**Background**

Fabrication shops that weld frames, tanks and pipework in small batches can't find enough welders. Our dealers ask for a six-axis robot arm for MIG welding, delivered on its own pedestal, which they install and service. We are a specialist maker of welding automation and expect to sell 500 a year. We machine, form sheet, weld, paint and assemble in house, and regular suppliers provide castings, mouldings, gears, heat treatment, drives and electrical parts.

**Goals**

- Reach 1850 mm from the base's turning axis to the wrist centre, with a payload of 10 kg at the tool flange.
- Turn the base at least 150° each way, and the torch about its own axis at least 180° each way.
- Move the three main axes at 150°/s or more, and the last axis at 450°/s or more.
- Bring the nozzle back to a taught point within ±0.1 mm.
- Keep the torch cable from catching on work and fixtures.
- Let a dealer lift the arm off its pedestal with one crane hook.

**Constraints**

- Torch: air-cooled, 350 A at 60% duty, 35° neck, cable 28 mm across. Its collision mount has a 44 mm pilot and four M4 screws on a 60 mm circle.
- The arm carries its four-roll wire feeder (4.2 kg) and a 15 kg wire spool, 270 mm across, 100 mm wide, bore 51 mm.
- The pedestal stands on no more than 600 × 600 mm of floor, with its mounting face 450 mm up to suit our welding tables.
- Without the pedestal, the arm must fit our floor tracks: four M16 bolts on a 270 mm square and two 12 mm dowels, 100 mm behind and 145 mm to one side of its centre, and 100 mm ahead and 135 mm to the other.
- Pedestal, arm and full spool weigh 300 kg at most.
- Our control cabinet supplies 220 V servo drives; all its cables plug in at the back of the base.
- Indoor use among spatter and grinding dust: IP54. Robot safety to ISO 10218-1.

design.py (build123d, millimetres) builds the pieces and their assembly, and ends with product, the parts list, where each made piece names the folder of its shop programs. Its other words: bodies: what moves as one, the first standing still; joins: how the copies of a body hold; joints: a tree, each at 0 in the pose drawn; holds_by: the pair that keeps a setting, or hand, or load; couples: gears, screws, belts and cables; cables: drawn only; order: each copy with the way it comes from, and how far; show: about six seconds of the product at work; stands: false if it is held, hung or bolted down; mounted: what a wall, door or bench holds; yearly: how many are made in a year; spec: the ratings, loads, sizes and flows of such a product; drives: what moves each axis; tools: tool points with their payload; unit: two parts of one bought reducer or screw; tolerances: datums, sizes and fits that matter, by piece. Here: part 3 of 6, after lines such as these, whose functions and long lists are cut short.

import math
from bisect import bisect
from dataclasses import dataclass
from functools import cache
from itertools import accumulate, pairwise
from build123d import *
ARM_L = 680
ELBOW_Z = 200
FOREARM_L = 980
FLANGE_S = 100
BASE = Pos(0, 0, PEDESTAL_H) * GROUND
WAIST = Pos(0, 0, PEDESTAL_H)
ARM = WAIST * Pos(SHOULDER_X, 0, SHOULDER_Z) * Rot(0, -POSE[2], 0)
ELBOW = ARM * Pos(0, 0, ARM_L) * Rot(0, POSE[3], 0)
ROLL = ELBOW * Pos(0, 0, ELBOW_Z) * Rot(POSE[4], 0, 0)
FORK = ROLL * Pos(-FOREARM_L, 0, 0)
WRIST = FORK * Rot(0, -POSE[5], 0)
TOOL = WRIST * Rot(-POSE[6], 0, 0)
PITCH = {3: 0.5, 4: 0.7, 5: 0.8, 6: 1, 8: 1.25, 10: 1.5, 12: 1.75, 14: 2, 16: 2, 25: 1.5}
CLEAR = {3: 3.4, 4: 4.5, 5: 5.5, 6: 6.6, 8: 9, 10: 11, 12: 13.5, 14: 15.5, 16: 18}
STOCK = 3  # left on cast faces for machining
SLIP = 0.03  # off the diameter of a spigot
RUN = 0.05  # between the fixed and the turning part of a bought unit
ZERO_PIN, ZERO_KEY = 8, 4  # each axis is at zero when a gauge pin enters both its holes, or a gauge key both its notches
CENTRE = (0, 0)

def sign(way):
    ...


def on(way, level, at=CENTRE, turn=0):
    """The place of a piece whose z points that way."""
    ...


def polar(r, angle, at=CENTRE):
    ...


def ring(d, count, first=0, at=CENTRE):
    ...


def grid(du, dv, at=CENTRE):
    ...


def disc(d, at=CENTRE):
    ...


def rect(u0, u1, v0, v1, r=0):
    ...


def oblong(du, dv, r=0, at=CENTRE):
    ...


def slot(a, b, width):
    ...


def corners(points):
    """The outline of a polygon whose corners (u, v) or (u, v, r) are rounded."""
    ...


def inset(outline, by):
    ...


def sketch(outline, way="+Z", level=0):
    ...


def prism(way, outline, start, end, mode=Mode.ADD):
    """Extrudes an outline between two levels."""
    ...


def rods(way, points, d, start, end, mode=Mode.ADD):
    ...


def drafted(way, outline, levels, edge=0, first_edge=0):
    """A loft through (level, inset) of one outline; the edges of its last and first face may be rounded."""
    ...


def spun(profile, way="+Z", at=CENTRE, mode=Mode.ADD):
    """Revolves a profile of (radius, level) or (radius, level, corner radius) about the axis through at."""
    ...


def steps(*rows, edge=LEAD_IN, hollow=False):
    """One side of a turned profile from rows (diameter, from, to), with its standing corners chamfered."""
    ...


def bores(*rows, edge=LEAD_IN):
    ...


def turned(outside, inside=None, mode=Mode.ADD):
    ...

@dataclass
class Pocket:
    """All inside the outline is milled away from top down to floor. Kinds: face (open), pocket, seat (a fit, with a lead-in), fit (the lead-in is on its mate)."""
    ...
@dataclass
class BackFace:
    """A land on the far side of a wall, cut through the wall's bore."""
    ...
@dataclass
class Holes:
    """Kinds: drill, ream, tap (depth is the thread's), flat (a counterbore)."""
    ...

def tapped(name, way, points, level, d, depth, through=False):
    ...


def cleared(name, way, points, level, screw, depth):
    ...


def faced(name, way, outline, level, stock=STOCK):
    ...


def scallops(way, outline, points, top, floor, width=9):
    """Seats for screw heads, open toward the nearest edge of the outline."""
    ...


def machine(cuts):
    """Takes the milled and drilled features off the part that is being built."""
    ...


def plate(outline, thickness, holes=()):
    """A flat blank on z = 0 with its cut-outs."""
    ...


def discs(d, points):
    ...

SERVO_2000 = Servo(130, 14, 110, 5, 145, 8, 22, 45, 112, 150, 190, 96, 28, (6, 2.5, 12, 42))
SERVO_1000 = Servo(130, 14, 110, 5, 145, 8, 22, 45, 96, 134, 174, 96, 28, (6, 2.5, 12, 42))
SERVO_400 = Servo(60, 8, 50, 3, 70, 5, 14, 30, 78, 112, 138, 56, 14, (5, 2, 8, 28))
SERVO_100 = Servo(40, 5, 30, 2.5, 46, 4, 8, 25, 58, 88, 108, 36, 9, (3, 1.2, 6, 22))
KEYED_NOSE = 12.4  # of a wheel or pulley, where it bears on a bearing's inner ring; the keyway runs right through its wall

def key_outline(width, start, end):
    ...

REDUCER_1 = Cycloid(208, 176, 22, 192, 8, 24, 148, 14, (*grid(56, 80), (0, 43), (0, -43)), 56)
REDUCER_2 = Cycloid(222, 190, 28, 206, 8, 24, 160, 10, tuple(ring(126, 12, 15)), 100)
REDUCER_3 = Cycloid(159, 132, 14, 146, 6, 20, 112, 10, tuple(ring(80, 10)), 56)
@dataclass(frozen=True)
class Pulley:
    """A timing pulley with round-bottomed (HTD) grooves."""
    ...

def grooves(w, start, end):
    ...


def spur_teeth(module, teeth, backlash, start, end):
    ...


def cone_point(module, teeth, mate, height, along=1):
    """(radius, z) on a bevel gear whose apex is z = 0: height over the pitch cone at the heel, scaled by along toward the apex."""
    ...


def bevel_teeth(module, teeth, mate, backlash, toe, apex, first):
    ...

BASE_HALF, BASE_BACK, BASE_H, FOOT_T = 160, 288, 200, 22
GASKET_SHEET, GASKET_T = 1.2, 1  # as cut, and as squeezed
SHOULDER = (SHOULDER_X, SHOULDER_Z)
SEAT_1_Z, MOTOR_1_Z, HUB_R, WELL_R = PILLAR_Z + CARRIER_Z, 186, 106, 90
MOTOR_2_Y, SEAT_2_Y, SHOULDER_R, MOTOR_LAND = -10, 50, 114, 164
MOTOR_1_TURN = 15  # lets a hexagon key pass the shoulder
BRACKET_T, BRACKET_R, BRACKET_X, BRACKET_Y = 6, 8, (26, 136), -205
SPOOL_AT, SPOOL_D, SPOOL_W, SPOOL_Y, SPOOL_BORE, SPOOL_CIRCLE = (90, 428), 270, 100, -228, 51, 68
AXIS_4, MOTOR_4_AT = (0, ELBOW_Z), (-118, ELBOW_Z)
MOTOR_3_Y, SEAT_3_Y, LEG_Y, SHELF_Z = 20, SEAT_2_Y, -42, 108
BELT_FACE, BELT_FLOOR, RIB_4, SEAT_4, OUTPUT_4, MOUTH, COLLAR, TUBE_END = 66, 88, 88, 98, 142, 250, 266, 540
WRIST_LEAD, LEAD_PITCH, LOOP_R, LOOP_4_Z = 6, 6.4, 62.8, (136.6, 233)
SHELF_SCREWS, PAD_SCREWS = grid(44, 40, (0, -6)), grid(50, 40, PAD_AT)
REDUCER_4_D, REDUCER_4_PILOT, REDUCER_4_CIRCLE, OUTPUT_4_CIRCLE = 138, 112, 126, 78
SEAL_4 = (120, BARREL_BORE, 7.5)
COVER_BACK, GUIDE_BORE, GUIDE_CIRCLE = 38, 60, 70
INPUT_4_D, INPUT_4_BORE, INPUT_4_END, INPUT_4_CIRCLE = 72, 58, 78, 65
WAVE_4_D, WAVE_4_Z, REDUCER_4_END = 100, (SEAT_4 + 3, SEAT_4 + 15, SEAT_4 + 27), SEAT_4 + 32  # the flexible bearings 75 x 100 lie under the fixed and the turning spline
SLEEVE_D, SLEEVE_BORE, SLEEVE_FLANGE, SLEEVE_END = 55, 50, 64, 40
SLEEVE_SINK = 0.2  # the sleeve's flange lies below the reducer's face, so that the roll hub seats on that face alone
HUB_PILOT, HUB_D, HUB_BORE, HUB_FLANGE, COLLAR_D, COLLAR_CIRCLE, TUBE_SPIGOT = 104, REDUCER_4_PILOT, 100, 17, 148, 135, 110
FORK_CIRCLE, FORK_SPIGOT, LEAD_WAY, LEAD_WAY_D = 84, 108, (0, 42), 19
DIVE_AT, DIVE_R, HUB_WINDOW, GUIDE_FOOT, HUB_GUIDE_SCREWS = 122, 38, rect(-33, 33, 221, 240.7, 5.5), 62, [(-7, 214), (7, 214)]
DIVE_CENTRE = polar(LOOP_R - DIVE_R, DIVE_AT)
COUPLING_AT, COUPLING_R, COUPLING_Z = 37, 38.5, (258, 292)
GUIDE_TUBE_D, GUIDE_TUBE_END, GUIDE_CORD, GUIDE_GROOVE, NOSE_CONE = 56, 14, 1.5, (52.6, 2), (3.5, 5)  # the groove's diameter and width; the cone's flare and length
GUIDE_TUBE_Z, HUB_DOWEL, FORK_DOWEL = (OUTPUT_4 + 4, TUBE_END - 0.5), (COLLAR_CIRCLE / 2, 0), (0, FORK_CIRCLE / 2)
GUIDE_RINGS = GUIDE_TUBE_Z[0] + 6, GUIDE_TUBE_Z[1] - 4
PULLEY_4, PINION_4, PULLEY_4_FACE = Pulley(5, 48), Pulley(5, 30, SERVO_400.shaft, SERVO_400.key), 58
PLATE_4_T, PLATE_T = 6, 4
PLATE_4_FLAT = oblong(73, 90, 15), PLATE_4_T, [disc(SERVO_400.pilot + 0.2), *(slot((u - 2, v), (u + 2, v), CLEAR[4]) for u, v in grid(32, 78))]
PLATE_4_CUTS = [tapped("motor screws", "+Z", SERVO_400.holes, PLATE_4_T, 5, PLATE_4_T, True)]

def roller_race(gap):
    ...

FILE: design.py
def make_reducer_4_case():
    with BuildPart() as p:
        turned(steps((REDUCER_4_PILOT - SLIP, RIB_4 + 2, SEAT_4), (REDUCER_4_D, SEAT_4, REDUCER_4_END), edge=1), bores((INPUT_4_D + 2 * RUN, RIB_4 + 2, WAVE_4_Z[0] - RUN), (WAVE_4_D + 2 * RUN, WAVE_4_Z[0] - RUN, REDUCER_4_END), edge=0))
        turned(roller_race(2 * RUN), mode=Mode.SUBTRACT)
        rods("+Z", ring(REDUCER_4_CIRCLE, 12, 15), 5, SEAT_4, SEAT_4 + 16, Mode.SUBTRACT)
    return p.part


def make_reducer_4_output():
    with BuildPart() as p:
        turned(roller_race(0), bores((WAVE_4_D + 2 * RUN, WAVE_4_Z[1], WAVE_4_Z[2] + RUN), (SLEEVE_D + 1, WAVE_4_Z[2] + RUN, OUTPUT_4 - 3), (SLEEVE_FLANGE, OUTPUT_4 - 3, OUTPUT_4), (HUB_PILOT, OUTPUT_4, OUTPUT_4 + 3), edge=0))
        rods("+Z", ring(OUTPUT_4_CIRCLE, 12, 15), 6, OUTPUT_4 - 14, OUTPUT_4, Mode.SUBTRACT)
    return p.part


def make_wave_generator_4():
    with BuildPart() as p:
        turned(steps((INPUT_4_D - SLIP, INPUT_4_END, WAVE_4_Z[0]), (WAVE_4_D, *WAVE_4_Z[::2]), edge=0), bores((INPUT_4_BORE, INPUT_4_END, WAVE_4_Z[2])))
        rods("+Z", ring(INPUT_4_CIRCLE, 6), 3, INPUT_4_END, INPUT_4_END + 11, Mode.SUBTRACT)
    return p.part


PULLEY_4_OUTSIDE = steps((PULLEY_4.d, PULLEY_4_FACE, INPUT_4_END - 4), (78, INPUT_4_END - 4, INPUT_4_END + 3), edge=0.3)
PULLEY_4_INSIDE = bores((INPUT_4_BORE, PULLEY_4_FACE, INPUT_4_END), (INPUT_4_D, INPUT_4_END, INPUT_4_END + 3))
PULLEY_4_CUTS = [cleared("screws", "-Z", ring(INPUT_4_CIRCLE, 6), PULLEY_4_FACE, 3, INPUT_4_END - PULLEY_4_FACE)]


def make_hollow_pulley():
    with BuildPart() as p:
        turned(PULLEY_4_OUTSIDE, PULLEY_4_INSIDE)
        grooves(PULLEY_4, PULLEY_4_FACE, PULLEY_4_FACE + PULLEY_4.width + 1.5)
        machine(PULLEY_4_CUTS)
    return p.part


def make_motor_plate_4():
    with BuildPart() as p:
        plate(*PLATE_4_FLAT)
        machine(PLATE_4_CUTS)
    return p.part


SLEEVE_OUTSIDE = steps((SLEEVE_D, SLEEVE_END, OUTPUT_4 - 3), (SLEEVE_FLANGE - 0.1, OUTPUT_4 - 3, OUTPUT_4 - SLEEVE_SINK))
SLEEVE_INSIDE = bores((SLEEVE_BORE, SLEEVE_END, OUTPUT_4 - SLEEVE_SINK))
GUIDE_OUTSIDE = steps((78, COVER_BACK - 6, COVER_BACK), (GUIDE_BORE - 0.1, COVER_BACK, COVER_BACK + 9))
GUIDE_INSIDE = bores((SLEEVE_BORE, COVER_BACK - 6, SLEEVE_END - 1), (SLEEVE_D + 0.3, SLEEVE_END - 1, COVER_BACK + 9))
GUIDE_RING_CUTS = [cleared("screws", "-Z", ring(GUIDE_CIRCLE, 4), COVER_BACK - 6, 4, 6)]
HUB_OUTSIDE = steps((HUB_PILOT - SLIP, OUTPUT_4, OUTPUT_4 + 3.5), (HUB_D, OUTPUT_4 + 3.5, MOUTH - 9), (SEAL_4[0], MOUTH - 9, MOUTH + 2), (COLLAR_D, MOUTH + 2, COLLAR), edge=1)
HUB_INSIDE = bores((SLEEVE_BORE + 1, OUTPUT_4, GUIDE_TUBE_Z[0]), (SLEEVE_D, GUIDE_TUBE_Z[0], OUTPUT_4 + HUB_FLANGE), (HUB_BORE, OUTPUT_4 + HUB_FLANGE, COLLAR - 4), (TUBE_SPIGOT, COLLAR - 4, COLLAR))
HUB_CUTS = [
    cleared("reducer screws", "-Z", ring(OUTPUT_4_CIRCLE, 12, 15), OUTPUT_4, 6, HUB_FLANGE),
    tapped("tube screws", "+Z", ring(COLLAR_CIRCLE, 12, 15), COLLAR, 6, COLLAR - MOUTH - 2, True),
    Holes("dowel", "+Z", [HUB_DOWEL], COLLAR, 6, 8, "ream"),
    Pocket("zero notch", "-Y", slot((0, MOUTH - 1), (0, COLLAR + 3), ZERO_KEY), -COLLAR_D / 2 - 0.5, 2.5 - COLLAR_D / 2),
    Pocket("window for the lead guide", "+Y", HUB_WINDOW, HUB_D / 2 + 0.5, 35),
    tapped("lead guide", "+Y", HUB_GUIDE_SCREWS, HUB_D / 2, 4, 7.5, True),
]
TUBE_WALL, TUBE_D, TUBE_FLANGE = (9, 6), (123, 113), 12  # at the rear and at the nose; the wall thickens toward the risers
TUBE_REAR = steps((TUBE_SPIGOT - SLIP, COLLAR - 3.5, COLLAR), (COLLAR_D, COLLAR, COLLAR + TUBE_FLANGE))[:-2] + [(COLLAR_D / 2, COLLAR + TUBE_FLANGE)]
TUBE_NOSE = steps((FORK_SPIGOT - SLIP, TUBE_END - 8, TUBE_END))[1:]
TUBE_BODY = [(TUBE_D[0] / 2, COLLAR + TUBE_FLANGE), (TUBE_D[1] / 2, TUBE_END - 8), ((FORK_SPIGOT - SLIP) / 2, TUBE_END - 8)]
TUBE_INSIDE = [(50, COLLAR - 3.5), (50, COLLAR + TUBE_FLANGE), (TUBE_D[0] / 2 - TUBE_WALL[0], COLLAR + 30), (TUBE_D[1] / 2 - TUBE_WALL[1], TUBE_END - TUBE_FLANGE), (SLEEVE_D / 2 + NOSE_CONE[0], TUBE_END - TUBE_FLANGE),
               (SLEEVE_D / 2, TUBE_END - TUBE_FLANGE + NOSE_CONE[1]), (SLEEVE_D / 2, TUBE_END)]
TUBE_CUTS = [
    cleared("hub screws", "-Z", ring(COLLAR_CIRCLE, 12, 15), COLLAR, 6, TUBE_FLANGE),
    cleared("fork screws", "+Z", ring(FORK_CIRCLE, 8, 22.5), TUBE_END, 6, TUBE_FLANGE),
    # The spigots centre the tube and the dowels only clock it, so each lies in a radial slot.
    Pocket("slot of the hub's dowel", "-Z", slot(*((HUB_DOWEL[0] + u, 0) for u in (-1, 1)), 6.05), COLLAR, COLLAR + 9),
    Pocket("slot of the fork's dowel", "+Z", slot(*((0, FORK_DOWEL[1] + v) for v in (-1, 1)), 6.05), TUBE_END, TUBE_END - 9),
    Holes("way for the wrist leads", "+Z", [(0, -LEAD_WAY[1])], TUBE_END, LEAD_WAY_D, TUBE_FLANGE + 2.5, "flat"),
]


def make_cable_sleeve():
    with BuildPart() as p:
        turned(SLEEVE_OUTSIDE, SLEEVE_INSIDE)
    return p.part

def guide_tube_end(z, way, taper):
    """From the tip inward: a lead-in of (height, length), the journal and its shoulder."""
    r = (SLEEVE_D - 0.1) / 2
    return [(r - taper[0], z), (r, z + way * taper[1]), (r, z + way * GUIDE_TUBE_END), (GUIDE_TUBE_D / 2, z + way * (GUIDE_TUBE_END + 1))]


GUIDE_TUBE_OUTSIDE = guide_tube_end(GUIDE_TUBE_Z[0], 1, (0.5, 1)) + guide_tube_end(GUIDE_TUBE_Z[1], -1, (1.2, 2))[::-1]
GUIDE_TUBE_INSIDE = bores((SLEEVE_BORE, *GUIDE_TUBE_Z), edge=0.4)


def make_guide_tube():
    """It carries the torch cable from the hub to the fork, and shuts its open way off from the wrist leads and the barrel."""
    d, width = GUIDE_GROOVE
    with BuildPart() as p:
        turned(GUIDE_TUBE_OUTSIDE, GUIDE_TUBE_INSIDE)
        for z in GUIDE_RINGS:
            spun([(d / 2, z - width / 2), (GUIDE_TUBE_D, z - width / 2), (GUIDE_TUBE_D, z + width / 2), (d / 2, z + width / 2)], mode=Mode.SUBTRACT)
    return p.part


def make_lead_guide():
    """A ramp that leaves the hub's drum on its tangent, under a hood with a flared mouth. The harness maker threads the leads and pots them in it before their plugs go on."""
    side, hood, outlet, sweep = LEAD_PITCH + WRIST_LEAD + 0.2, 34, 65, 130
    window = inset(HUB_WINDOW, 0.2)
    low, high = window[0][1] - window[0][2], window[2][1] + window[2][2]
    axis = Axis((*DIVE_CENTRE, 0), (0, 0, -1))
    across = lambda outline, turn: sketch(outline, "+Y").moved(Pos(*DIVE_CENTRE) * Rot(0, 0, DIVE_AT - turn))
    channel = oblong(side, side, WRIST_LEAD / 2, (DIVE_R, LOOP_4_Z[1]))
    mouth = [(u, v - 0.6, r + 0.9) for u, v, r in channel]  # it flares away from the thin front wall
    with BuildPart() as p:
        prism("+Y", window, 38, GUIDE_FOOT)
        rods("+Z", [CENTRE], HUB_D, low - 1, high + 1, Mode.INTERSECT)
        revolve(across(rect(DIVE_R - 10, DIVE_R + side / 2 + 2, low + 1, high - 0.1, 1), hood), axis, 45)
        with BuildPart(mode=Mode.PRIVATE) as foot:
            prism("+Y", rect(-13, 13, HUB_GUIDE_SCREWS[0][1] - 6, low + 5, 3), 50, GUIDE_FOOT)
            rods("+Z", [CENTRE], HUB_D, low - 20, low + 0.5, Mode.SUBTRACT)
        add(foot.part)
        rods("+Z", [CENTRE], OUTPUT_4_CIRCLE + 14, low - 1, high + 1, Mode.SUBTRACT)  # the hub's screws pass inside
        revolve(across(channel, -20), axis, sweep + 20, mode=Mode.SUBTRACT)
        revolve(across(oblong(side, side, WRIST_LEAD / 2, (DIVE_R - side / 2, LOOP_4_Z[1])), outlet), axis, sweep - outlet, mode=Mode.SUBTRACT)  # the channel's floor ends 2 thick
        loft([across(mouth, hood - 2), across(inset(channel, 0.3), hood + 6)], mode=Mode.SUBTRACT)
        rods("+Y", HUB_GUIDE_SCREWS, CLEAR[4], 50, GUIDE_FOOT, Mode.SUBTRACT)
    return p.part


def make_wrist_coupling():
    """Four keyed plug pairs in one holder, whose band clamps on the guide tube."""
    low, high = COUPLING_Z
    with BuildPart() as p:
        prism("+Z", oblong(19, 22, 3, (COUPLING_R - 0.5, 0)), low + 10, high - 10)
        extrude([sketch(oblong(8, 9.5, 1.5, at), "+Z", low) for at in grid(8.4, 10, (COUPLING_R, 0))], high - low, dir=(0, 0, 1))
        rods("+Z", [CENTRE], GUIDE_TUBE_D + 3, low + 11, high - 11)
        rods("+Z", [CENTRE], GUIDE_TUBE_D, low, high, Mode.SUBTRACT)
    return p.part


def make_guide_ring():
    with BuildPart() as p:
        turned(GUIDE_OUTSIDE, GUIDE_INSIDE)
        machine(GUIDE_RING_CUTS)
    return p.part


def make_roll_hub():
    with BuildPart() as p:
        turned(HUB_OUTSIDE, HUB_INSIDE)
        machine(HUB_CUTS)
    return p.part


def make_forearm_tube():
    with BuildPart() as p:
        turned(TUBE_REAR + TUBE_BODY + TUBE_NOSE[1:], TUBE_INSIDE)
        machine(TUBE_CUTS)
    return p.part


# ---------------------------------------------------------------- fork (origin at the wrist centre, elbow toward +x)
FORK_L, FORK_SIDE, FORK_WALL, FORK_GAP = FOREARM_L - TUBE_END, 87, 5, 70
FORK_SHAPE = [(0, 0, 48), (225, -260, -262), (385, 2, 36), (380, 54, 41), (280, -202, 302)]
GAP = corners([(-90, -FORK_GAP - 2, 10), (112, -FORK_GAP - 2, 12), (150, -45, 40), (236, -45, 44), (236, 45, 44), (150, 45, 40), (112, FORK_GAP + 2, 12), (-90, FORK_GAP + 2, 10)])
TUNNEL, TUNNEL_END = [(-20, -120, 16), (20, -120, 16), (0, -8, 35)], 414
MOTOR_5_AT, MOTOR_6_AT, MOTOR_Y, MOTOR_SLOTS = (280, 62), (354, 60), 82, 74
COVER_SCREWS = [polar(41, 135), polar(41, 225), (62, -25.5), (248, 8), polar(29, -40, FORK_SHAPE[2][:2]), polar(34, -5, FORK_SHAPE[3][:2]), polar(295, 82, FORK_SHAPE[4][:2]), polar(295, 101, FORK_SHAPE[4][:2]), (118, 67.5)]
ZERO_5 = polar(41, 90)  # the pin goes through the right cover and beam into the gear cover
COVER_BOSSES = [*COVER_SCREWS, ZERO_5]
COVER_Y, COVER_TOP, COVER_WALL, COVER_SEAT = FORK_SIDE + GASKET_T, 114, 4, 98
CAP_5_Y, CAP_5_PILOT, CAP_5_CIRCLE = 78, 46, 54
SUPPORT, SUPPORT_Y = (45, 58, 7), 75  # bearing 6809


def plate_screws(at):
    return [(at[0] + u, at[1]) for u in (-MOTOR_SLOTS / 2, MOTOR_SLOTS / 2)]


FORK_CUTS = [
    *(c for way, at in (("-Y", MOTOR_5_AT), ("+Y", MOTOR_6_AT)) for c in (
        faced("joint face", way, inset(FORK_SHAPE, -4), sign(way) * FORK_SIDE),
        Pocket("seat of the motor plate", way, rect(at[0] - 50, at[0] + 50, at[1] - 27, at[1] + 24, 8.5), sign(way) * FORK_SIDE, sign(way) * MOTOR_Y),  # it runs out past the cast pad's free edges
        tapped("cover screws", way, COVER_SCREWS, sign(way) * FORK_SIDE, 4, 10),
        tapped("motor plate", way, plate_screws(at), sign(way) * MOTOR_Y, 4, 9, True))),
    Pocket("seat of the input cap", "-Y", disc(66), -CAP_5_Y - STOCK - 0.5, -CAP_5_Y),
    Pocket("pilot of the input cap", "-Y", disc(CAP_5_PILOT), -CAP_5_Y, STOCK + 1 - FORK_GAP, "seat", line_bored=True),
    BackFace("land of reducer 5", "-Y", CENTRE, 68, -FORK_GAP, CAP_5_PILOT, 40),
    cleared("screws of reducer 5", "-Y", ring(CAP_5_CIRCLE, 12, 15), -CAP_5_Y, 3, CAP_5_Y - FORK_GAP),
    Pocket("boss of the support bearing", "+Y", disc(70), SUPPORT_Y + 9 + STOCK + 0.5, SUPPORT_Y + 9),
    Pocket("seat of the support bearing", "+Y", disc(SUPPORT[1]), SUPPORT_Y + 9, FORK_GAP + 1, "seat"),
    Holes("zero pin", "+Y", [ZERO_5], FORK_SIDE, ZERO_KEY, FORK_SIDE - FORK_GAP - 1, "ream", True),
    faced("face of the hub", "+X", disc(134), FORK_L + 4),
    Pocket("seat of the tube", "+X", disc(FORK_SPIGOT), FORK_L + 4, FORK_L, "seat"),
    tapped("tube screws", "+X", ring(FORK_CIRCLE, 8, 22.5), FORK_L, 6, 15),
    Holes("dowel", "+X", [(0, -FORK_DOWEL[1])], FORK_L, 6, 8, "ream"),
    Holes("way for the wrist leads", "+X", [LEAD_WAY], FORK_L, LEAD_WAY_D, 42, through=True),
]


@cache
def fork_outside():
    side = FORK_SIDE + STOCK
    with BuildPart() as p:
        add(drafted("+Y", FORK_SHAPE, [(-side, 0), (0, -3), (side, 0)]))
        spun([(0, 362), (34, 362), (63, 404, 40), (63, FORK_L + 4 + STOCK), (0, FORK_L + 4 + STOCK)], "+X")
    return p.part


@cache
def fork_gap():
    """The room between the beams, for the wrist and the torch cable."""
    with BuildPart() as p:
        prism("+Z", GAP, -130, 130)
        prism("+X", TUNNEL, 170, TUNNEL_END)
        rods("+X", [CENTRE], 52, TUNNEL_END - 10, FORK_L + 30)
        rods("+Y", [CENTRE], 64, -FORK_GAP - 5, STOCK - FORK_GAP, Mode.SUBTRACT)
        rods("+Y", [CENTRE], CAP_5_PILOT - 2 * STOCK, -FORK_SIDE, 0)
        rods("+Y", [CENTRE], SUPPORT[1] - 2 * STOCK, 0, FORK_SIDE)
    return p.part


@cache
def fork_rooms():
    """The belt pockets in both beams, and the motor room that joins them."""
    side = FORK_SIDE + 25
    with BuildPart() as p:
        prism("+Y", inset(FORK_SHAPE, FORK_WALL), -side, side)
        prism("+Z", inset(GAP, -FORK_WALL), -130, 130, Mode.SUBTRACT)
        prism("+X", inset(TUNNEL, -FORK_WALL), 170, FORK_L, Mode.SUBTRACT)
        rods("+Y", [CENTRE], 64, -CAP_5_Y - STOCK, 0, Mode.SUBTRACT)
        rods("+Y", [CENTRE], 68, 0, SUPPORT_Y + 9 + STOCK, Mode.SUBTRACT)
        for s, at in ((-1, MOTOR_5_AT), (1, MOTOR_6_AT)):
            rods("+Y", COVER_BOSSES if s > 0 else COVER_SCREWS, 12, s * (FORK_GAP + 3), s * (side + 1), Mode.SUBTRACT)
            prism("+Y", rect(at[0] - 48, at[0] + 48, at[1] - 24, 120, 5), s * (MOTOR_Y - 8), s * (MOTOR_Y + STOCK), Mode.SUBTRACT)
            prism("+Y", rect(at[0] - 25, at[0] + 31, at[1] - 29, at[1] + 22, 4), s * (MOTOR_Y - 12), s * FORK_SIDE)
    return p.part


def make_fork():
    with BuildPart() as p:
        add(fork_outside())
        add(fork_gap(), mode=Mode.SUBTRACT)
        add(fork_rooms(), mode=Mode.SUBTRACT)
        machine(FORK_CUTS)
    return p.part


def side_cover_cuts(way):
    s, inner = sign(way), {"+Y": "-Y", "-Y": "+Y"}[way]
    return [faced("joint face", inner, inset(FORK_SHAPE, -4), s * COVER_Y), cleared("screws", inner, COVER_SCREWS, s * COVER_Y, 4, 12), *[cleared("zero pin", inner, [ZERO_5], COVER_Y, ZERO_KEY, 25.6)] * (s > 0),
            *scallops(way, FORK_SHAPE, COVER_SCREWS, s * (COVER_TOP + 0.5), s * COVER_SEAT)]


@cache
def side_cover_outside(way):
    return drafted("+Y", FORK_SHAPE, [(sign(way) * (COVER_Y - STOCK), 0), (sign(way) * COVER_TOP, 0.8)], 14)


@cache
def side_cover_rooms(way):
    s = sign(way)
    with BuildPart() as p:
        add(drafted("+Y", FORK_SHAPE, [(s * (COVER_Y - 20), COVER_WALL), (s * (COVER_TOP - COVER_WALL), COVER_WALL + 1)], 10))
        for at in COVER_BOSSES:
            add(drafted("+Y", disc(14, at), [(s * (COVER_Y - 25), 0.6), (s * COVER_TOP, -0.4)]), mode=Mode.SUBTRACT)
    return p.part


def make_side_cover(way):
    with BuildPart() as p:
        add(side_cover_outside(way))
        add(side_cover_rooms(way), mode=Mode.SUBTRACT)
        machine(side_cover_cuts(way))
    return p.part


def make_left_cover():
    return make_side_cover("-Y")


def make_right_cover():
    return make_side_cover("+Y")


def make_cover_gasket():
    with BuildPart() as p:
        plate(FORK_SHAPE, GASKET_SHEET, [inset(FORK_SHAPE, FORK_WALL)])
        rods("+Z", COVER_BOSSES, 12, 0, GASKET_SHEET)
        rods("+Z", COVER_BOSSES, CLEAR[4], 0, GASKET_SHEET, Mode.SUBTRACT)
    return p.part


WRIST_PLATE_FLAT = oblong(92, 44, 9), PLATE_T, [disc(SERVO_100.pilot + 0.2), *(slot((u - 2, 0), (u + 2, 0), CLEAR[4]) for u, _ in plate_screws(CENTRE))]
WRIST_PLATE_CUTS = [tapped("motor screws", "+Z", SERVO_100.holes, PLATE_T, 4, PLATE_T, True)]


def make_wrist_motor_plate():
    with BuildPart() as p:
        plate(*WRIST_PLATE_FLAT)
        machine(WRIST_PLATE_CUTS)
    return p.part


# ---------------------------------------------------------------- wrist (flange toward -x; s runs from axis 5 to the flange)
EAR_IN, EAR_OUT, GEAR_FACE, GEAR_FLOOR = 26, 68, 58, 47
DRUM_BACK, DRUM_FRONT, WRIST_R = 36, 83, 57
EAR = [(0, 0, 46), (-67, 26, 18), (-67, -26, 18)]
# Each gear is thinned by its backlash. The spur pair leaves 1.6 minutes of play at the flange and the bevel pair 1.8: 0.06 at the nozzle.
SPUR_M, PINION_Z, WHEEL_Z, BACKLASH = 1, 18, 66, 0.03
BEVEL_M, BEVEL_Z, CROWN_Z, BEVEL_TOE, BEVEL_BACKLASH = 1.25, 15, 60, 0.83, 0.01
BEVEL_S = SPUR_M * (PINION_Z + WHEEL_Z) / 2
BEVEL_AT = (-BEVEL_S, 0)
SHAFT_D, SMALL_BEARING, BEVEL_BEARING = 10, (10, 19, 5), (10, 26, 8)
# The bevel shaft stands on its large bearing. A shim behind the small one, picked from 0.3 to 1.5 once the stack is gauged, leaves END_PLAY, which adds 0.007 to the backlash
END_SHIM, END_PLAY = 0.8, 0.04
SHIM_Y = GEAR_FACE + 1 + SMALL_BEARING[2] + END_PLAY
ROLLER, ROLLER_S = (70, 86, 8), 77
REAR_SEAL, REAR_SEAL_S, FRONT_SEAL, FRONT_SEAL_S = (48, 56, 4), 40, (74, 84, 5), 88
REDUCER_5_D, REDUCER_5_Y, REDUCER_5_RIM, REDUCER_5_CIRCLE = 80, 40, 58, 73  # size 17
CAP_D, CAP_CIRCLE, CAP_FRONT = 109, 98, 93.5
CAP_GAP = 0.3  # the cap stands off the housing, so that it clamps even the narrowest bearing
CAP_CORD, CAP_GROOVE = 2, (91.4, 1.3)  # the O-ring round the bearing; its groove: diameter, depth
WRIST_PLUG, WRIST_PLUG_Z = (-54, 0), WRIST_R - 2.5  # the grease comes out here
GEAR_SCREWS = [polar(40, 50), polar(40, -50), (-18, 38), (-18, -38), (-74, 32), (-74, -32)]
GEAR_DOWELS = [polar(36, 10), (-58, -39)]
DOWEL_LINE = math.degrees(math.atan2(GEAR_DOWELS[0][1] - GEAR_DOWELS[1][1], GEAR_DOWELS[0][0] - GEAR_DOWELS[1][0]))
TRUNNION_CIRCLE, TRUNNION_Y, TRUNNION_END, TRUNNION_SINK, GEAR_PLUG = 34, 64, 86, 7, (-62, 14)
WRIST_CUTS = [
    faced("front face", "-X", oblong(146, 122, 20), -DRUM_FRONT, STOCK + 1),
    Pocket("groove of the O-ring", "-X", disc(CAP_GROOVE[0]), -DRUM_FRONT, CAP_GROOVE[1] - DRUM_FRONT),
    Pocket("seat of the crossed roller bearing", "-X", disc(ROLLER[1]), CAP_GROOVE[1] - DRUM_FRONT, -ROLLER_S, "seat"),
    Pocket("gear room", "-X", disc(80), -ROLLER_S, -REAR_SEAL_S - REAR_SEAL[2]),
    Pocket("seat of the rear seal", "-X", disc(REAR_SEAL[1]), -REAR_SEAL_S - REAR_SEAL[2], -REAR_SEAL_S, "seat"),
    Pocket("bore", "-X", disc(50), -REAR_SEAL_S, 1 - DRUM_BACK),
    tapped("bearing cap", "-X", ring(CAP_CIRCLE, 8, 22.5), -DRUM_FRONT, 4, 9),
    faced("rim of the left ear", "-Y", inset(EAR, -4), -EAR_OUT),
    Pocket("seat of reducer 5", "-Y", disc(REDUCER_5_D), -EAR_OUT, -REDUCER_5_Y, "seat"),
    tapped("screws of reducer 5", "-Y", ring(REDUCER_5_CIRCLE, 12, 15), -REDUCER_5_Y, 3, 8),
    faced("face of the gear case", "+Y", inset(EAR, -4), GEAR_FACE),
    Pocket("gear case", "+Y", [(0, 0, 14), (*BEVEL_AT, 35.5)], GEAR_FACE, GEAR_FLOOR),
    Pocket("seat of the bevel bearing", "+Y", disc(BEVEL_BEARING[1], BEVEL_AT), GEAR_FLOOR, GEAR_FLOOR - BEVEL_BEARING[2], "seat"),
    Pocket("room of the bevel pinion", "+Y", disc(23, BEVEL_AT), GEAR_FLOOR - BEVEL_BEARING[2], EAR_IN + 3),
    tapped("gear cover", "+Y", GEAR_SCREWS, GEAR_FACE, 3, 8),
    Holes("dowels", "+Y", GEAR_DOWELS, GEAR_FACE, 4, 7, "ream"),
    Holes("seat of the grease plug", "+Z", [WRIST_PLUG], WRIST_R, 13, WRIST_R - WRIST_PLUG_Z, "flat"),
    tapped("grease plug", "+Z", [WRIST_PLUG], WRIST_PLUG_Z, 6, 15, True),
]
GEAR_COVER = [(0, 0, 46), (-65, 26, 18), (-65, -26, 18)]
GEAR_COVER_CUTS = [
    Pocket("seat of the bearing", "-Y", disc(SMALL_BEARING[1], BEVEL_AT), GEAR_FACE, SHIM_Y + END_SHIM, "seat"),
    Pocket("relief", "-Y", disc(15, BEVEL_AT), SHIM_Y + END_SHIM, GEAR_FACE + 7.5),
    Holes("dowel", "-Y", GEAR_DOWELS[:1], GEAR_FACE, 4, 6, "ream"),
    Pocket("slot of the second dowel", "-Y", slot(*(polar(r, DOWEL_LINE, GEAR_DOWELS[1]) for r in (-1, 1)), 4.1), GEAR_FACE, GEAR_FACE + 6),
    Pocket("seat of the trunnion", "+Y", disc(SUPPORT[0]), EAR_OUT, TRUNNION_Y, "seat"),
    Pocket("way of the pinion", "+Y", disc(22), TRUNNION_Y, GEAR_FACE - 0.5),
    cleared("screws", "+Y", GEAR_SCREWS, EAR_OUT, 3, EAR_OUT - GEAR_FACE),
    Holes("counterbores", "+Y", GEAR_SCREWS, EAR_OUT, 6, 4, "flat"),
    tapped("trunnion", "+Y", ring(TRUNNION_CIRCLE, 6, 30), TRUNNION_Y, 4, TRUNNION_Y - GEAR_FACE, True),
    Holes("seat of the grease plug", "+Y", [GEAR_PLUG], EAR_OUT, 11, 3, "flat"),
    tapped("grease plug", "+Y", [GEAR_PLUG], EAR_OUT - 3, 6, EAR_OUT - 3 - GEAR_FACE, True),
    Holes("zero pin", "+Y", [ZERO_5], EAR_OUT, ZERO_KEY, 6, "ream"),
]


@cache
def wrist_outside():
    with BuildPart() as p:
        spun([(0, -DRUM_BACK), (WRIST_R - 2, -DRUM_BACK, 7), (WRIST_R, -DRUM_FRONT - STOCK), (0, -DRUM_FRONT - STOCK)], "+X")
        add(drafted("+Y", EAR, [(-EAR_OUT - STOCK, 0.4), (-EAR_IN, -0.5)], 3))
        add(drafted("+Y", EAR, [(GEAR_FACE + STOCK, 0), (EAR_IN, -0.7)], 3))
    return p.part


@cache
def wrist_rooms():
    room = REAR_SEAL_S + REAR_SEAL[2] + STOCK
    with BuildPart() as p:
        spun([(0, 5 - DRUM_BACK), (22, 5 - DRUM_BACK), (22, -room), (37, -room, 3), (37, -DRUM_FRONT - 20), (0, -DRUM_FRONT - 20)], "+X")
        spun([(0, -REDUCER_5_Y + 7), (28, -REDUCER_5_Y + 7, 3), (29, -REDUCER_5_Y - STOCK), (37, -REDUCER_5_Y - STOCK), (37, -EAR_OUT - 20), (0, -EAR_OUT - 20)], "+Y")
    return p.part


def make_wrist_housing():
    with BuildPart() as p:
        add(wrist_outside())
        add(wrist_rooms(), mode=Mode.SUBTRACT)
        machine(WRIST_CUTS)
    return p.part


def make_gear_cover():
    with BuildPart() as p:
        prism("+Y", GEAR_COVER, GEAR_FACE, EAR_OUT)
        machine(GEAR_COVER_CUTS)
    return p.part


# Pieces on axis 5 and on the bevel shaft have z running out from the middle of the wrist.
BEARINGS_Y, BELT_Y = (66, TRUNNION_END - SMALL_BEARING[2]), 88
INPUT_END = BELT_Y + 18
SHAFT_SEAL, SHAFT_SEAL_Y = (SHAFT_D, 16, 4), 76  # between the bearings: it keeps the grease from the belt
KEY, KEY_L, PULLEY_KEY_L, KEY_DEPTH = 3, 10, 14, 1.8
SHAFT_KEY = KEY, KEY - KEY_DEPTH
PINION_5, PINION_6 = (Pulley(3, teeth, SERVO_100.shaft, SERVO_100.key) for teeth in (24, 20))
PULLEY_5, PULLEY_6 = Pulley(3, 30, SHAFT_D, SHAFT_KEY), Pulley(3, 60, SHAFT_D, SHAFT_KEY, False)
WAVE_Y, WAVE_D, WAVE_BORE, SHAFT_FLAT, GEAR_Y = (52, 63), 42, 8, 0.5, (GEAR_FLOOR + 1, GEAR_FACE - 1)


def bearing_seats(start):
    inner = BEARINGS_Y[0] + SMALL_BEARING[2]
    return bores((SMALL_BEARING[1], start, inner), (SHAFT_SEAL[1], inner, inner + 1), (13, inner + 1, SHAFT_SEAL_Y), (SHAFT_SEAL[1], SHAFT_SEAL_Y, BEARINGS_Y[1]), (SMALL_BEARING[1], BEARINGS_Y[1], TRUNNION_END), edge=0.3)


CAP_5_OUTSIDE = steps((CAP_5_PILOT - SLIP, BEARINGS_Y[0], CAP_5_Y), (62, CAP_5_Y, CAP_5_Y + 4), (28, CAP_5_Y + 4, TRUNNION_END))
CAP_5_CUTS = [cleared("screws", "+Z", ring(CAP_5_CIRCLE, 12, 15), CAP_5_Y + 4, 3, 4)]
TRUNNION_OUTSIDE = steps((SUPPORT[0] - SLIP, TRUNNION_Y, SUPPORT_Y - 3), (SUPPORT[0] + 0.01, SUPPORT_Y - 1, SUPPORT_Y + SUPPORT[2]), (49, SUPPORT_Y + SUPPORT[2], TRUNNION_END))
TRUNNION_CUTS = [cleared("screws", "+Z", ring(TRUNNION_CIRCLE, 6, 30), TRUNNION_END, 4, TRUNNION_END - TRUNNION_Y), Holes("counterbores", "+Z", ring(TRUNNION_CIRCLE, 6, 30), TRUNNION_END, 8, TRUNNION_SINK, "flat")]
SPACER_OUTSIDE, SPACER_INSIDE = steps((50, EAR_OUT, SUPPORT_Y - 0.1), edge=0.3), bores((SUPPORT[0] + 0.1, EAR_OUT, SUPPORT_Y - 0.1), edge=0.3)
SHAFT_5_END = WAVE_Y[0] + 0.3  # short of the wave generator's face, so that the end screw clamps it
SHAFT_5_OUTSIDE = steps((WAVE_BORE - 0.02, SHAFT_5_END, WAVE_Y[1]), (12.8, WAVE_Y[1], BEARINGS_Y[0]), (SHAFT_D, BEARINGS_Y[0], INPUT_END), edge=0.3)
SHAFT_6_OUTSIDE = steps((SPUR_M * (PINION_Z + 2), GEAR_Y[0] - 0.5, GEAR_Y[1] + 0.5), (12.8, GEAR_Y[1] + 0.5, BEARINGS_Y[0]), (SHAFT_D, BEARINGS_Y[0], INPUT_END), edge=0.3)
PULLEY_KEYSEAT = Pocket("keyseat of the pulley", "+X", key_outline(KEY, BELT_Y, BELT_Y + PULLEY_KEY_L), SHAFT_D / 2 + 0.1, SHAFT_D / 2 - KEY_DEPTH)
END_THREAD = Holes("end screw", "-Z", [CENTRE], SHAFT_5_END, 3, 8, "tap", tip=118)
WAVE_FLAT = Pocket("flat for the wave generator", "+X", rect(-12, 12, WAVE_Y[0] - 4, WAVE_Y[1] - 1, 3), SHAFT_D / 2, WAVE_BORE / 2 - SHAFT_FLAT)
WHEEL_OUTSIDE = steps((KEYED_NOSE, GEAR_FLOOR, GEAR_Y[0]), (SPUR_M * (WHEEL_Z + 2), *GEAR_Y), (KEYED_NOSE, GEAR_Y[1], GEAR_FACE + 1), edge=0.2)
WHEEL_INSIDE = bores((SHAFT_D - 0.02, GEAR_FLOOR, GEAR_FACE + 1), edge=0.2)  # pressed on cold: the fit alone holds 30 N m, four times the peak
WHEEL_KEYWAY, WHEEL_KEY_Y = SHAFT_D / 2 + KEY - KEY_DEPTH + 0.1, (sum(GEAR_Y) - KEY_L) / 2


def make_reducer_5_output():
    """Outer ring of the crossed roller bearing, with the flexspline."""
    with BuildPart() as p:
        turned(steps((REDUCER_5_D - SLIP, REDUCER_5_Y, REDUCER_5_RIM)), bores((30, REDUCER_5_Y, 43.9), (62.1, 43.9, 47.9), (66.1, 47.9, 54.1), (62.1, 54.1, REDUCER_5_RIM), edge=0))
        turned(steps((WAVE_D + 1.6, 43.5, WAVE_Y[1]), edge=0), bores((WAVE_D + 0.1, 43.5, WAVE_Y[1]), edge=0))
        rods("+Z", ring(REDUCER_5_CIRCLE, 12, 15), CLEAR[3], REDUCER_5_Y, REDUCER_5_RIM, Mode.SUBTRACT)
    return p.part


def make_reducer_5_spline():
    with BuildPart() as p:
        turned(steps((62, 44, 48), (66, 48, 54), (62, 54, FORK_GAP), edge=0), bores((WAVE_D + 1.7, 44, 64), (CAP_5_PILOT, 64, FORK_GAP), edge=0))
        rods("+Z", ring(CAP_5_CIRCLE, 12, 15), 3, FORK_GAP - 11, FORK_GAP, Mode.SUBTRACT)
    return p.part


def make_wave_generator_5():
    with BuildPart() as p:
        turned(steps((WAVE_D, WAVE_Y[0], WAVE_Y[1] - 2), (16, WAVE_Y[1] - 2, WAVE_Y[1])), bores((WAVE_BORE, *WAVE_Y), edge=0))
        prism("+Z", rect(WAVE_BORE / 2 - SHAFT_FLAT + 0.02, 6, -3, 3), WAVE_Y[0], WAVE_Y[1] - 5)
    return p.part


def make_input_cap():
    with BuildPart() as p:
        turned(CAP_5_OUTSIDE, bearing_seats(BEARINGS_Y[0]))
        machine(CAP_5_CUTS)
    return p.part


def make_trunnion():
    with BuildPart() as p:
        turned(TRUNNION_OUTSIDE, bearing_seats(TRUNNION_Y))
        machine(TRUNNION_CUTS)
    return p.part


def make_bearing_spacer():
    with BuildPart() as p:
        turned(SPACER_OUTSIDE, SPACER_INSIDE)
    return p.part


def make_input_shaft():
    with BuildPart() as p:
        turned(SHAFT_5_OUTSIDE)
        machine([PULLEY_KEYSEAT, WAVE_FLAT, END_THREAD])
    return p.part


def make_pinion_shaft():
    with BuildPart() as p:
        turned(SHAFT_6_OUTSIDE)
        spur_teeth(SPUR_M, PINION_Z, BACKLASH, GEAR_Y[0] - 1, GEAR_Y[1] + 1)
        machine([PULLEY_KEYSEAT])
    return p.part


def make_spur_wheel():
    with BuildPart() as p:
        turned(WHEEL_OUTSIDE, WHEEL_INSIDE)
        spur_teeth(SPUR_M, WHEEL_Z, BACKLASH, *GEAR_Y)
        prism("+Z", rect(0, WHEEL_KEYWAY, -KEY / 2, KEY / 2), GEAR_FLOOR, GEAR_FACE + 1, Mode.SUBTRACT)
    return p.part


def make_key(length):
    with BuildPart() as p:
        prism("+X", key_outline(KEY, 0, length), SHAFT_D / 2 - KEY_DEPTH, SHAFT_D / 2 - KEY_DEPTH + KEY)
    return p.part


def make_bevel_pinion():
    point = lambda height, along: cone_point(BEVEL_M, BEVEL_Z, CROWN_Z, height * BEVEL_M, along)
    shoulder = GEAR_FLOOR - BEVEL_BEARING[2]
    with BuildPart() as p:
        spun([(0, point(-1.5, BEVEL_TOE)[1]), point(-1.5, BEVEL_TOE), point(1, BEVEL_TOE), point(1, 1), point(-1.5, 1), (7, point(-1.5, 1)[1]), (7, shoulder), (0, shoulder)])
        bevel_teeth(BEVEL_M, BEVEL_Z, CROWN_Z, BEVEL_BACKLASH, BEVEL_TOE, 0, 0)
        turned(steps((SHAFT_D, shoulder - 1, GEAR_FACE + 6), edge=0.3))
        prism("+X", key_outline(KEY, WHEEL_KEY_Y, WHEEL_KEY_Y + KEY_L), SHAFT_D / 2 - KEY_DEPTH, SHAFT_D, Mode.SUBTRACT)
    return p.part


FLANGE_BORE, FLANGE_SPIGOT, FLANGE_CIRCLE, CROWN_CIRCLE, SHIM_T, CROWN_SEAT = 44, 62, 56, 55, 0.5, 62.5
FLANGE_PIN, MOUNT_PIN = ring(FLANGE_CIRCLE, 2, 22.5)
FLANGE_OUTSIDE = steps((REAR_SEAL[0], DRUM_BACK + 2, ROLLER_S + 0.2), (ROLLER[0], ROLLER_S + 0.2, ROLLER_S + ROLLER[2]), (FRONT_SEAL[0], ROLLER_S + ROLLER[2], FLANGE_S - 6), (FLANGE_SPIGOT, FLANGE_S - 6, FLANGE_S))
FLANGE_INSIDE = bores((FLANGE_BORE, DRUM_BACK + 2, FLANGE_S))
FLANGE_CUTS = [
    tapped("tool screws", "+Z", ring(FLANGE_CIRCLE, 8), FLANGE_S, 4, 10),
    Holes("tool pin", "+Z", [FLANGE_PIN], FLANGE_S, 4, 8, "ream"),
    tapped("crown gear", "-Z", ring(CROWN_CIRCLE, 6, 15), ROLLER_S + 0.2, 3, 6),
]
SHIM_FLAT = disc(74), SHIM_T, [disc(REAR_SEAL[0] + 0.4), *discs(CLEAR[3], ring(CROWN_CIRCLE, 6, 15))]
CAP_OUTSIDE = steps((CAP_D, DRUM_FRONT + CAP_GAP, CAP_FRONT), edge=0.8)
CAP_INSIDE = bores((ROLLER[1] + SLIP, DRUM_FRONT + CAP_GAP, ROLLER_S + ROLLER[2]), (81.5, ROLLER_S + ROLLER[2], FRONT_SEAL_S), (FRONT_SEAL[1], FRONT_SEAL_S, CAP_FRONT), edge=0.3)
CAP_CUTS = [cleared("screws", "+Z", ring(CAP_CIRCLE, 8, 22.5), CAP_FRONT, 4, CAP_FRONT - DRUM_FRONT - CAP_GAP), Holes("counterbores", "+Z", ring(CAP_CIRCLE, 8, 22.5), CAP_FRONT, 7.5, 4.5, "flat"),
            Pocket("zero notch", "+Z", slot((0, 7 - CAP_D / 2), (0, -3 - CAP_D / 2), ZERO_KEY), CAP_FRONT, CAP_FRONT - 2)]
ADAPTER_END, MOUNT_D, MOUNT_END, MOUNT_CIRCLE, MOUNT_SEAT, TORCH_BORE = 112, 72, 172, 60, 140, 30
ADAPTER_OUTSIDE = steps((MOUNT_D, FLANGE_S - 4, ADAPTER_END))
LINER_COLLAR, LINER_END = 47.5, FLANGE_S + 2  # the liner keeps the torch cable off the steel; the adapter traps its collar
LINER_OUTSIDE = steps((FLANGE_BORE - 0.2, DRUM_BACK + 1, FLANGE_S), (LINER_COLLAR, FLANGE_S, LINER_END), edge=0.3)
LINER_INSIDE = bores((39, DRUM_BACK + 1, LINER_END), edge=1.2)
ADAPTER_INSIDE = bores((FLANGE_SPIGOT + SLIP, FLANGE_S - 4, FLANGE_S), (LINER_COLLAR + 0.5, FLANGE_S, LINER_END + 0.1), (FLANGE_BORE, LINER_END + 0.1, ADAPTER_END))
ADAPTER_CUTS = [
    cleared("flange screws", "+Z", ring(FLANGE_CIRCLE, 4), ADAPTER_END, 4, ADAPTER_END - FLANGE_S),
    Holes("counterbores", "+Z", ring(FLANGE_CIRCLE, 4), ADAPTER_END, 7.5, 4.5, "flat"),
    tapped("collision mount", "+Z", ring(MOUNT_CIRCLE, 4, 45), ADAPTER_END, 4, 8),
    Holes("pin", "-Z", [FLANGE_PIN], FLANGE_S, 4.1, 6),
    Holes("pin of the collision mount", "+Z", [MOUNT_PIN], ADAPTER_END, 4, 7, "ream"),
    Pocket("zero notch", "-Z", slot((0, -MOUNT_D / 2), (0, -5 - MOUNT_D / 2), ZERO_KEY), FLANGE_S - 4, FLANGE_S + 2),
]
NECK_D, NECK_BEND_S, NECK_R, NECK_ANGLE, NECK_TAIL, NOZZLE_L = 17, 312, 70, 35, 14, 70

def make_crown_gear():
    point = lambda height, along: (lambda r, z: (r, BEVEL_S + z))(*cone_point(BEVEL_M, CROWN_Z, BEVEL_Z, height * BEVEL_M, along))
    back, bore = ROLLER_S - SHIM_T, REAR_SEAL[0] / 2 + 0.02
    with BuildPart() as p:
        spun([(bore, CROWN_SEAT), (point(-1.5, BEVEL_TOE)[0], CROWN_SEAT), point(-1.5, BEVEL_TOE), point(1, BEVEL_TOE), point(1, 1), point(-1.5, 1), (point(-1.5, 1)[0], back), (bore, back)])
        bevel_teeth(BEVEL_M, CROWN_Z, BEVEL_Z, BEVEL_BACKLASH, BEVEL_TOE, BEVEL_S, 0)
        rods("+Z", ring(CROWN_CIRCLE, 6, 15), CLEAR[3], CROWN_SEAT, back, Mode.SUBTRACT)
    return p.part


def make_tool_flange():
    with BuildPart() as p:
        turned(FLANGE_OUTSIDE, FLANGE_INSIDE)
        machine(FLANGE_CUTS)
    return p.part


def make_gear_shim():
    with BuildPart() as p:
        plate(*SHIM_FLAT)
    return p.part


def make_bearing_cap():
    with BuildPart() as p:
        turned(CAP_OUTSIDE, CAP_INSIDE)
        machine(CAP_CUTS)
    return p.part


def make_flange_liner():
    with BuildPart() as p:
        turned(LINER_OUTSIDE, LINER_INSIDE)
    return p.part


def make_torch_adapter():
    with BuildPart() as p:
        turned(ADAPTER_OUTSIDE, ADAPTER_INSIDE)
        machine(ADAPTER_CUTS)
    return p.part


def make_collision_mount():
    with BuildPart() as p:
        turned(steps((FLANGE_BORE - SLIP, ADAPTER_END - 3, ADAPTER_END), (MOUNT_D - 2, ADAPTER_END, MOUNT_END - 14), (MOUNT_D - 8, MOUNT_END - 14, MOUNT_END - 11), (MOUNT_D - 2, MOUNT_END - 11, MOUNT_END), edge=1), bores((36, ADAPTER_END - 3, MOUNT_END - 16), (TORCH_BORE, MOUNT_END - 16, MOUNT_END), edge=0))
        rods("+Z", ring(MOUNT_CIRCLE, 4, 45), CLEAR[4], ADAPTER_END, MOUNT_SEAT, Mode.SUBTRACT)
        rods("+Z", ring(MOUNT_CIRCLE, 4, 45), 7.5, MOUNT_SEAT, MOUNT_END, Mode.SUBTRACT)
        rods("+Z", [MOUNT_PIN], 4.05, ADAPTER_END, ADAPTER_END + 6, Mode.SUBTRACT)
    return p.part


def make_torch_body():
    with BuildPart() as p:
        spun([(0, MOUNT_END - 16), (TORCH_BORE / 2, MOUNT_END - 16), (TORCH_BORE / 2, MOUNT_END), (24, MOUNT_END), (24, MOUNT_END + 22, 4), (17, MOUNT_END + 40, 6), (15, MOUNT_END + 64, 3), (NECK_D / 2, MOUNT_END + 64), (NECK_D / 2, MOUNT_END + 30), (0, MOUNT_END + 30)])
    return p.part


NOZZLE = Pos(0, NECK_R, NECK_BEND_S) * Rot(-NECK_ANGLE, 0, 0) * Pos(0, -NECK_R, NECK_TAIL)


def make_torch_neck():
    with BuildPart() as p:
        rods("+Z", [CENTRE], NECK_D, MOUNT_END + 30, NECK_BEND_S)
        revolve(sketch(disc(NECK_D), "+Z", NECK_BEND_S), Axis((0, NECK_R, NECK_BEND_S), (-1, 0, 0)), NECK_ANGLE)
        with Locations(NOZZLE):
            Cylinder(NECK_D / 2, NECK_TAIL, align=(Align.CENTER, Align.CENTER, Align.MAX))
            Cylinder(7, 30, align=(Align.CENTER, Align.CENTER, Align.MIN))
            Cylinder(3.5, NOZZLE_L - 2, align=(Align.CENTER, Align.CENTER, Align.MIN))  # contact tip
    return p.part


def make_gas_nozzle():
    with BuildPart() as p:
        spun([(7, 0), (11.5, 0), (11.5, NOZZLE_L - 22), (9, NOZZLE_L), (7.5, NOZZLE_L), (9.5, NOZZLE_L - 22), (9.5, 20), (7, 20)])
    return p.part


# ---------------------------------------------------------------- wire feeder, behind the elbow
SHELF_T, SHELF_R, SHELF_X, SHELF_Y, GUSSET_Y, FEEDER_FOOT = 6, 6, (-42, 222), (-72, 44), 58, 6
GUSSET = [(72, SHELF_Z - SHELF_R), (96, 38), (116, 38), (SHELF_X[1], SHELF_Z - 14), (SHELF_X[1], SHELF_Z - SHELF_R)]
SHELF = corners([(SHELF_X[0], SHELF_Y[0], 10), (SHELF_X[1], SHELF_Y[0], 10), (SHELF_X[1], GUSSET_Y - SHELF_T - SHELF_R), (GUSSET[0][0], GUSSET_Y - SHELF_T - SHELF_R), (GUSSET[0][0], SHELF_Y[1]), (SHELF_X[0], SHELF_Y[1], 10)])
FEEDER_Z, FEEDER_SCREWS, FEEDER_MOTOR = SHELF_Z + SHELF_T, grid(140, 64, (134, 2)), (146, ELBOW_Z - 2)
SHELF_CUTS = [tapped("feeder", "+Z", FEEDER_SCREWS, FEEDER_Z, 6, SHELF_T, True)]
FEEDER_OUT, FEEDER_IN, WELD_LUG, FEEDER_PORTS = 14, 262, (36, 36, ELBOW_Z), {"gas": (76, 33, 163), "feeder": (76, 33, 152)}


def make_feeder_bracket():
    t, r, y = SHELF_T, SHELF_R, GUSSET_Y
    with BuildPart() as p:
        prism("+Z", SHELF, SHELF_Z, FEEDER_Z)
        revolve(sketch(rect(GUSSET[0][0], SHELF_X[1], SHELF_Z, FEEDER_Z), "+Y", y - t - r), Axis((0, y - t - r, SHELF_Z - r), (-1, 0, 0)), 90)
        prism("+Y", corners(GUSSET), y - t, y)
        rods("+Z", SHELF_SCREWS, CLEAR[8], SHELF_Z, FEEDER_Z, Mode.SUBTRACT)
        machine(SHELF_CUTS)
    return p.part


def make_feeder():
    """The four-roll drive with its motor, foot, tension knobs, torch socket and wire inlet."""
    with BuildPart() as p:
        prism("+Z", oblong(156, 80, 6, (134, 2)), FEEDER_Z, FEEDER_Z + FEEDER_FOOT)
        rods("+Z", FEEDER_SCREWS, CLEAR[6], FEEDER_Z, FEEDER_Z + FEEDER_FOOT, Mode.SUBTRACT)
        add(drafted("+Y", corners([(76, FEEDER_Z + 2, 4), (192, FEEDER_Z + 2, 4), (208, 170, 14), (208, 240, 20), (52, 240, 20), (52, 170, 14)]), [(-22, 0), (22, 0)], 3, 3))
        rods("+Y", [FEEDER_MOTOR], 104, -38, -20)
        rods("+Y", grid(62, 40, (130, ELBOW_Z)), 38, 20, 36)
        rods("+X", [AXIS_4], 44, FEEDER_OUT, 56)
        rods("+X", [AXIS_4], 18, 204, FEEDER_IN)
        for x in (72, 168):
            spun([(0, 236), (4, 236), (4, 252), (9, 252), (10, 282, 3), (0, 282)], "+Z", (x, 6))
        prism("+Z", rect(FEEDER_PORTS["gas"][0], 140, 21, 45, 3), FEEDER_Z + 4, 170)  # gas valve and control socket
        rods("+Y", [WELD_LUG[::2]], 20, 18, WELD_LUG[1])
        spun([(0, -38), (58, -38), (58, -64, 6), (40, -66), (38, -96, 8), (14, -96), (12, -102), (0, -102)], "+Y", FEEDER_MOTOR)
        for turn in range(0, 360, 45):
            add(Solid.make_box(16, 4, 24).moved(on("-Y", -64, FEEDER_MOTOR, turn) * Pos(36, -2, -1)))
    return p.part


# ---------------------------------------------------------------- where everything sits
BLUE, BLACK, STEEL, ALLOY = "#0c6ddb paint", "#17181b paint", "steel", "aluminium"
PIECES, PLACES = {}, {}


def made(name, material, finish, **bodies):
    PIECES[name] = {"folder": name.lower().replace(" ", "_"), "material": material, "finish": finish}
    PLACES[name] = [(body, place) for body, places in bodies.items() for place in (places if isinstance(places, list) else [places])]


def bought(name, what, words=None, **bodies):
    PIECES[name] = {"bought": what, **(words or {})}
    PLACES[name] = [(body, place) for body, places in bodies.items() for place in (places if isinstance(places, list) else [places])]


def unit(material, finish, grams, threads=()):
    return {"material": material, "finish": finish, "grams": grams, **({"threads": list(threads)} if threads else {})}


def thread(d, start, end, male=False, pitch=None):
    return {"male": male, "d": d, "pitch": pitch or PITCH[d], "from": list(start), "to": list(end)}


def taps(d, points, start, end):
    return [thread(d, (*p, start), (*p, end)) for p in points]


def row(frame, way, level, points):
    return [frame * on(way, level, p) for p in points]


def screws(name, d, length, **bodies):
    bought(name, f"ISO4762 M{d}x{length}", {"finish": "blackened steel"}, **bodies)


def gasket(frame, way, level, sheet=GASKET_SHEET):
    """Midway in the gap that begins at this level."""
    return frame * on(way, level) * Pos(0, 0, (GASKET_T - sheet) / 2)


def up(frame, z):
    return frame * Pos(0, 0, z)


AXIS_3 = (0, ARM_L)
PANEL_AT = BASE * on("+X", BASE_BACK + GASKET_T)
CASE = {1: WAIST * on("-Z", SEAT_1_Z), 2: WAIST * on("+Y", SEAT_2_Y, SHOULDER), 3: ELBOW * on("+Y", SEAT_3_Y)}
CARRIER = {1: BASE * on("-Z", SEAT_1_Z), 2: ARM * on("+Y", SEAT_2_Y), 3: ARM * on("+Y", SEAT_3_Y, AXIS_3)}
MOTOR = {1: WAIST * on("-Z", MOTOR_1_Z, turn=MOTOR_1_TURN), 2: WAIST * on("+Y", MOTOR_2_Y, SHOULDER), 3: ELBOW * on("+Y", MOTOR_3_Y, turn=180),
         4: ELBOW * on("+X", -BELT_FLOOR, MOTOR_4_AT, -90), 5: FORK * on("-Y", -MOTOR_Y, MOTOR_5_AT), 6: FORK * on("+Y", MOTOR_Y, MOTOR_6_AT)}
SERVO = {1: SERVO_2000, 2: SERVO_2000, 3: SERVO_1000, 4: SERVO_400, 5: SERVO_100, 6: SERVO_100}
REDUCER = {1: REDUCER_1, 2: REDUCER_2, 3: REDUCER_3}
BARREL, TUBE = ELBOW * on("-X", 0, AXIS_4), ROLL * on("-X", 0)
LEFT_BEAM, LEFT_EAR, RIGHT_EAR = FORK * on("-Y", 0), WRIST * on("-Y", 0), WRIST * on("+Y", 0)
PINION, BEVEL = RIGHT_EAR * Rot(0, 0, 180 / PINION_Z), WRIST * on("+Y", 0, BEVEL_AT)
NOSE, FLANGE = WRIST * on("-X", 0), TOOL * on("-X", 0)
SPINDLE = WAIST * on("-Y", BRACKET_Y - BRACKET_T, SPOOL_AT)
PULLEY_4_AT, PULLEY_AT = up(MOTOR[4], 9), {n: up(MOTOR[n], BELT_Y - MOTOR_Y) for n in (5, 6)}
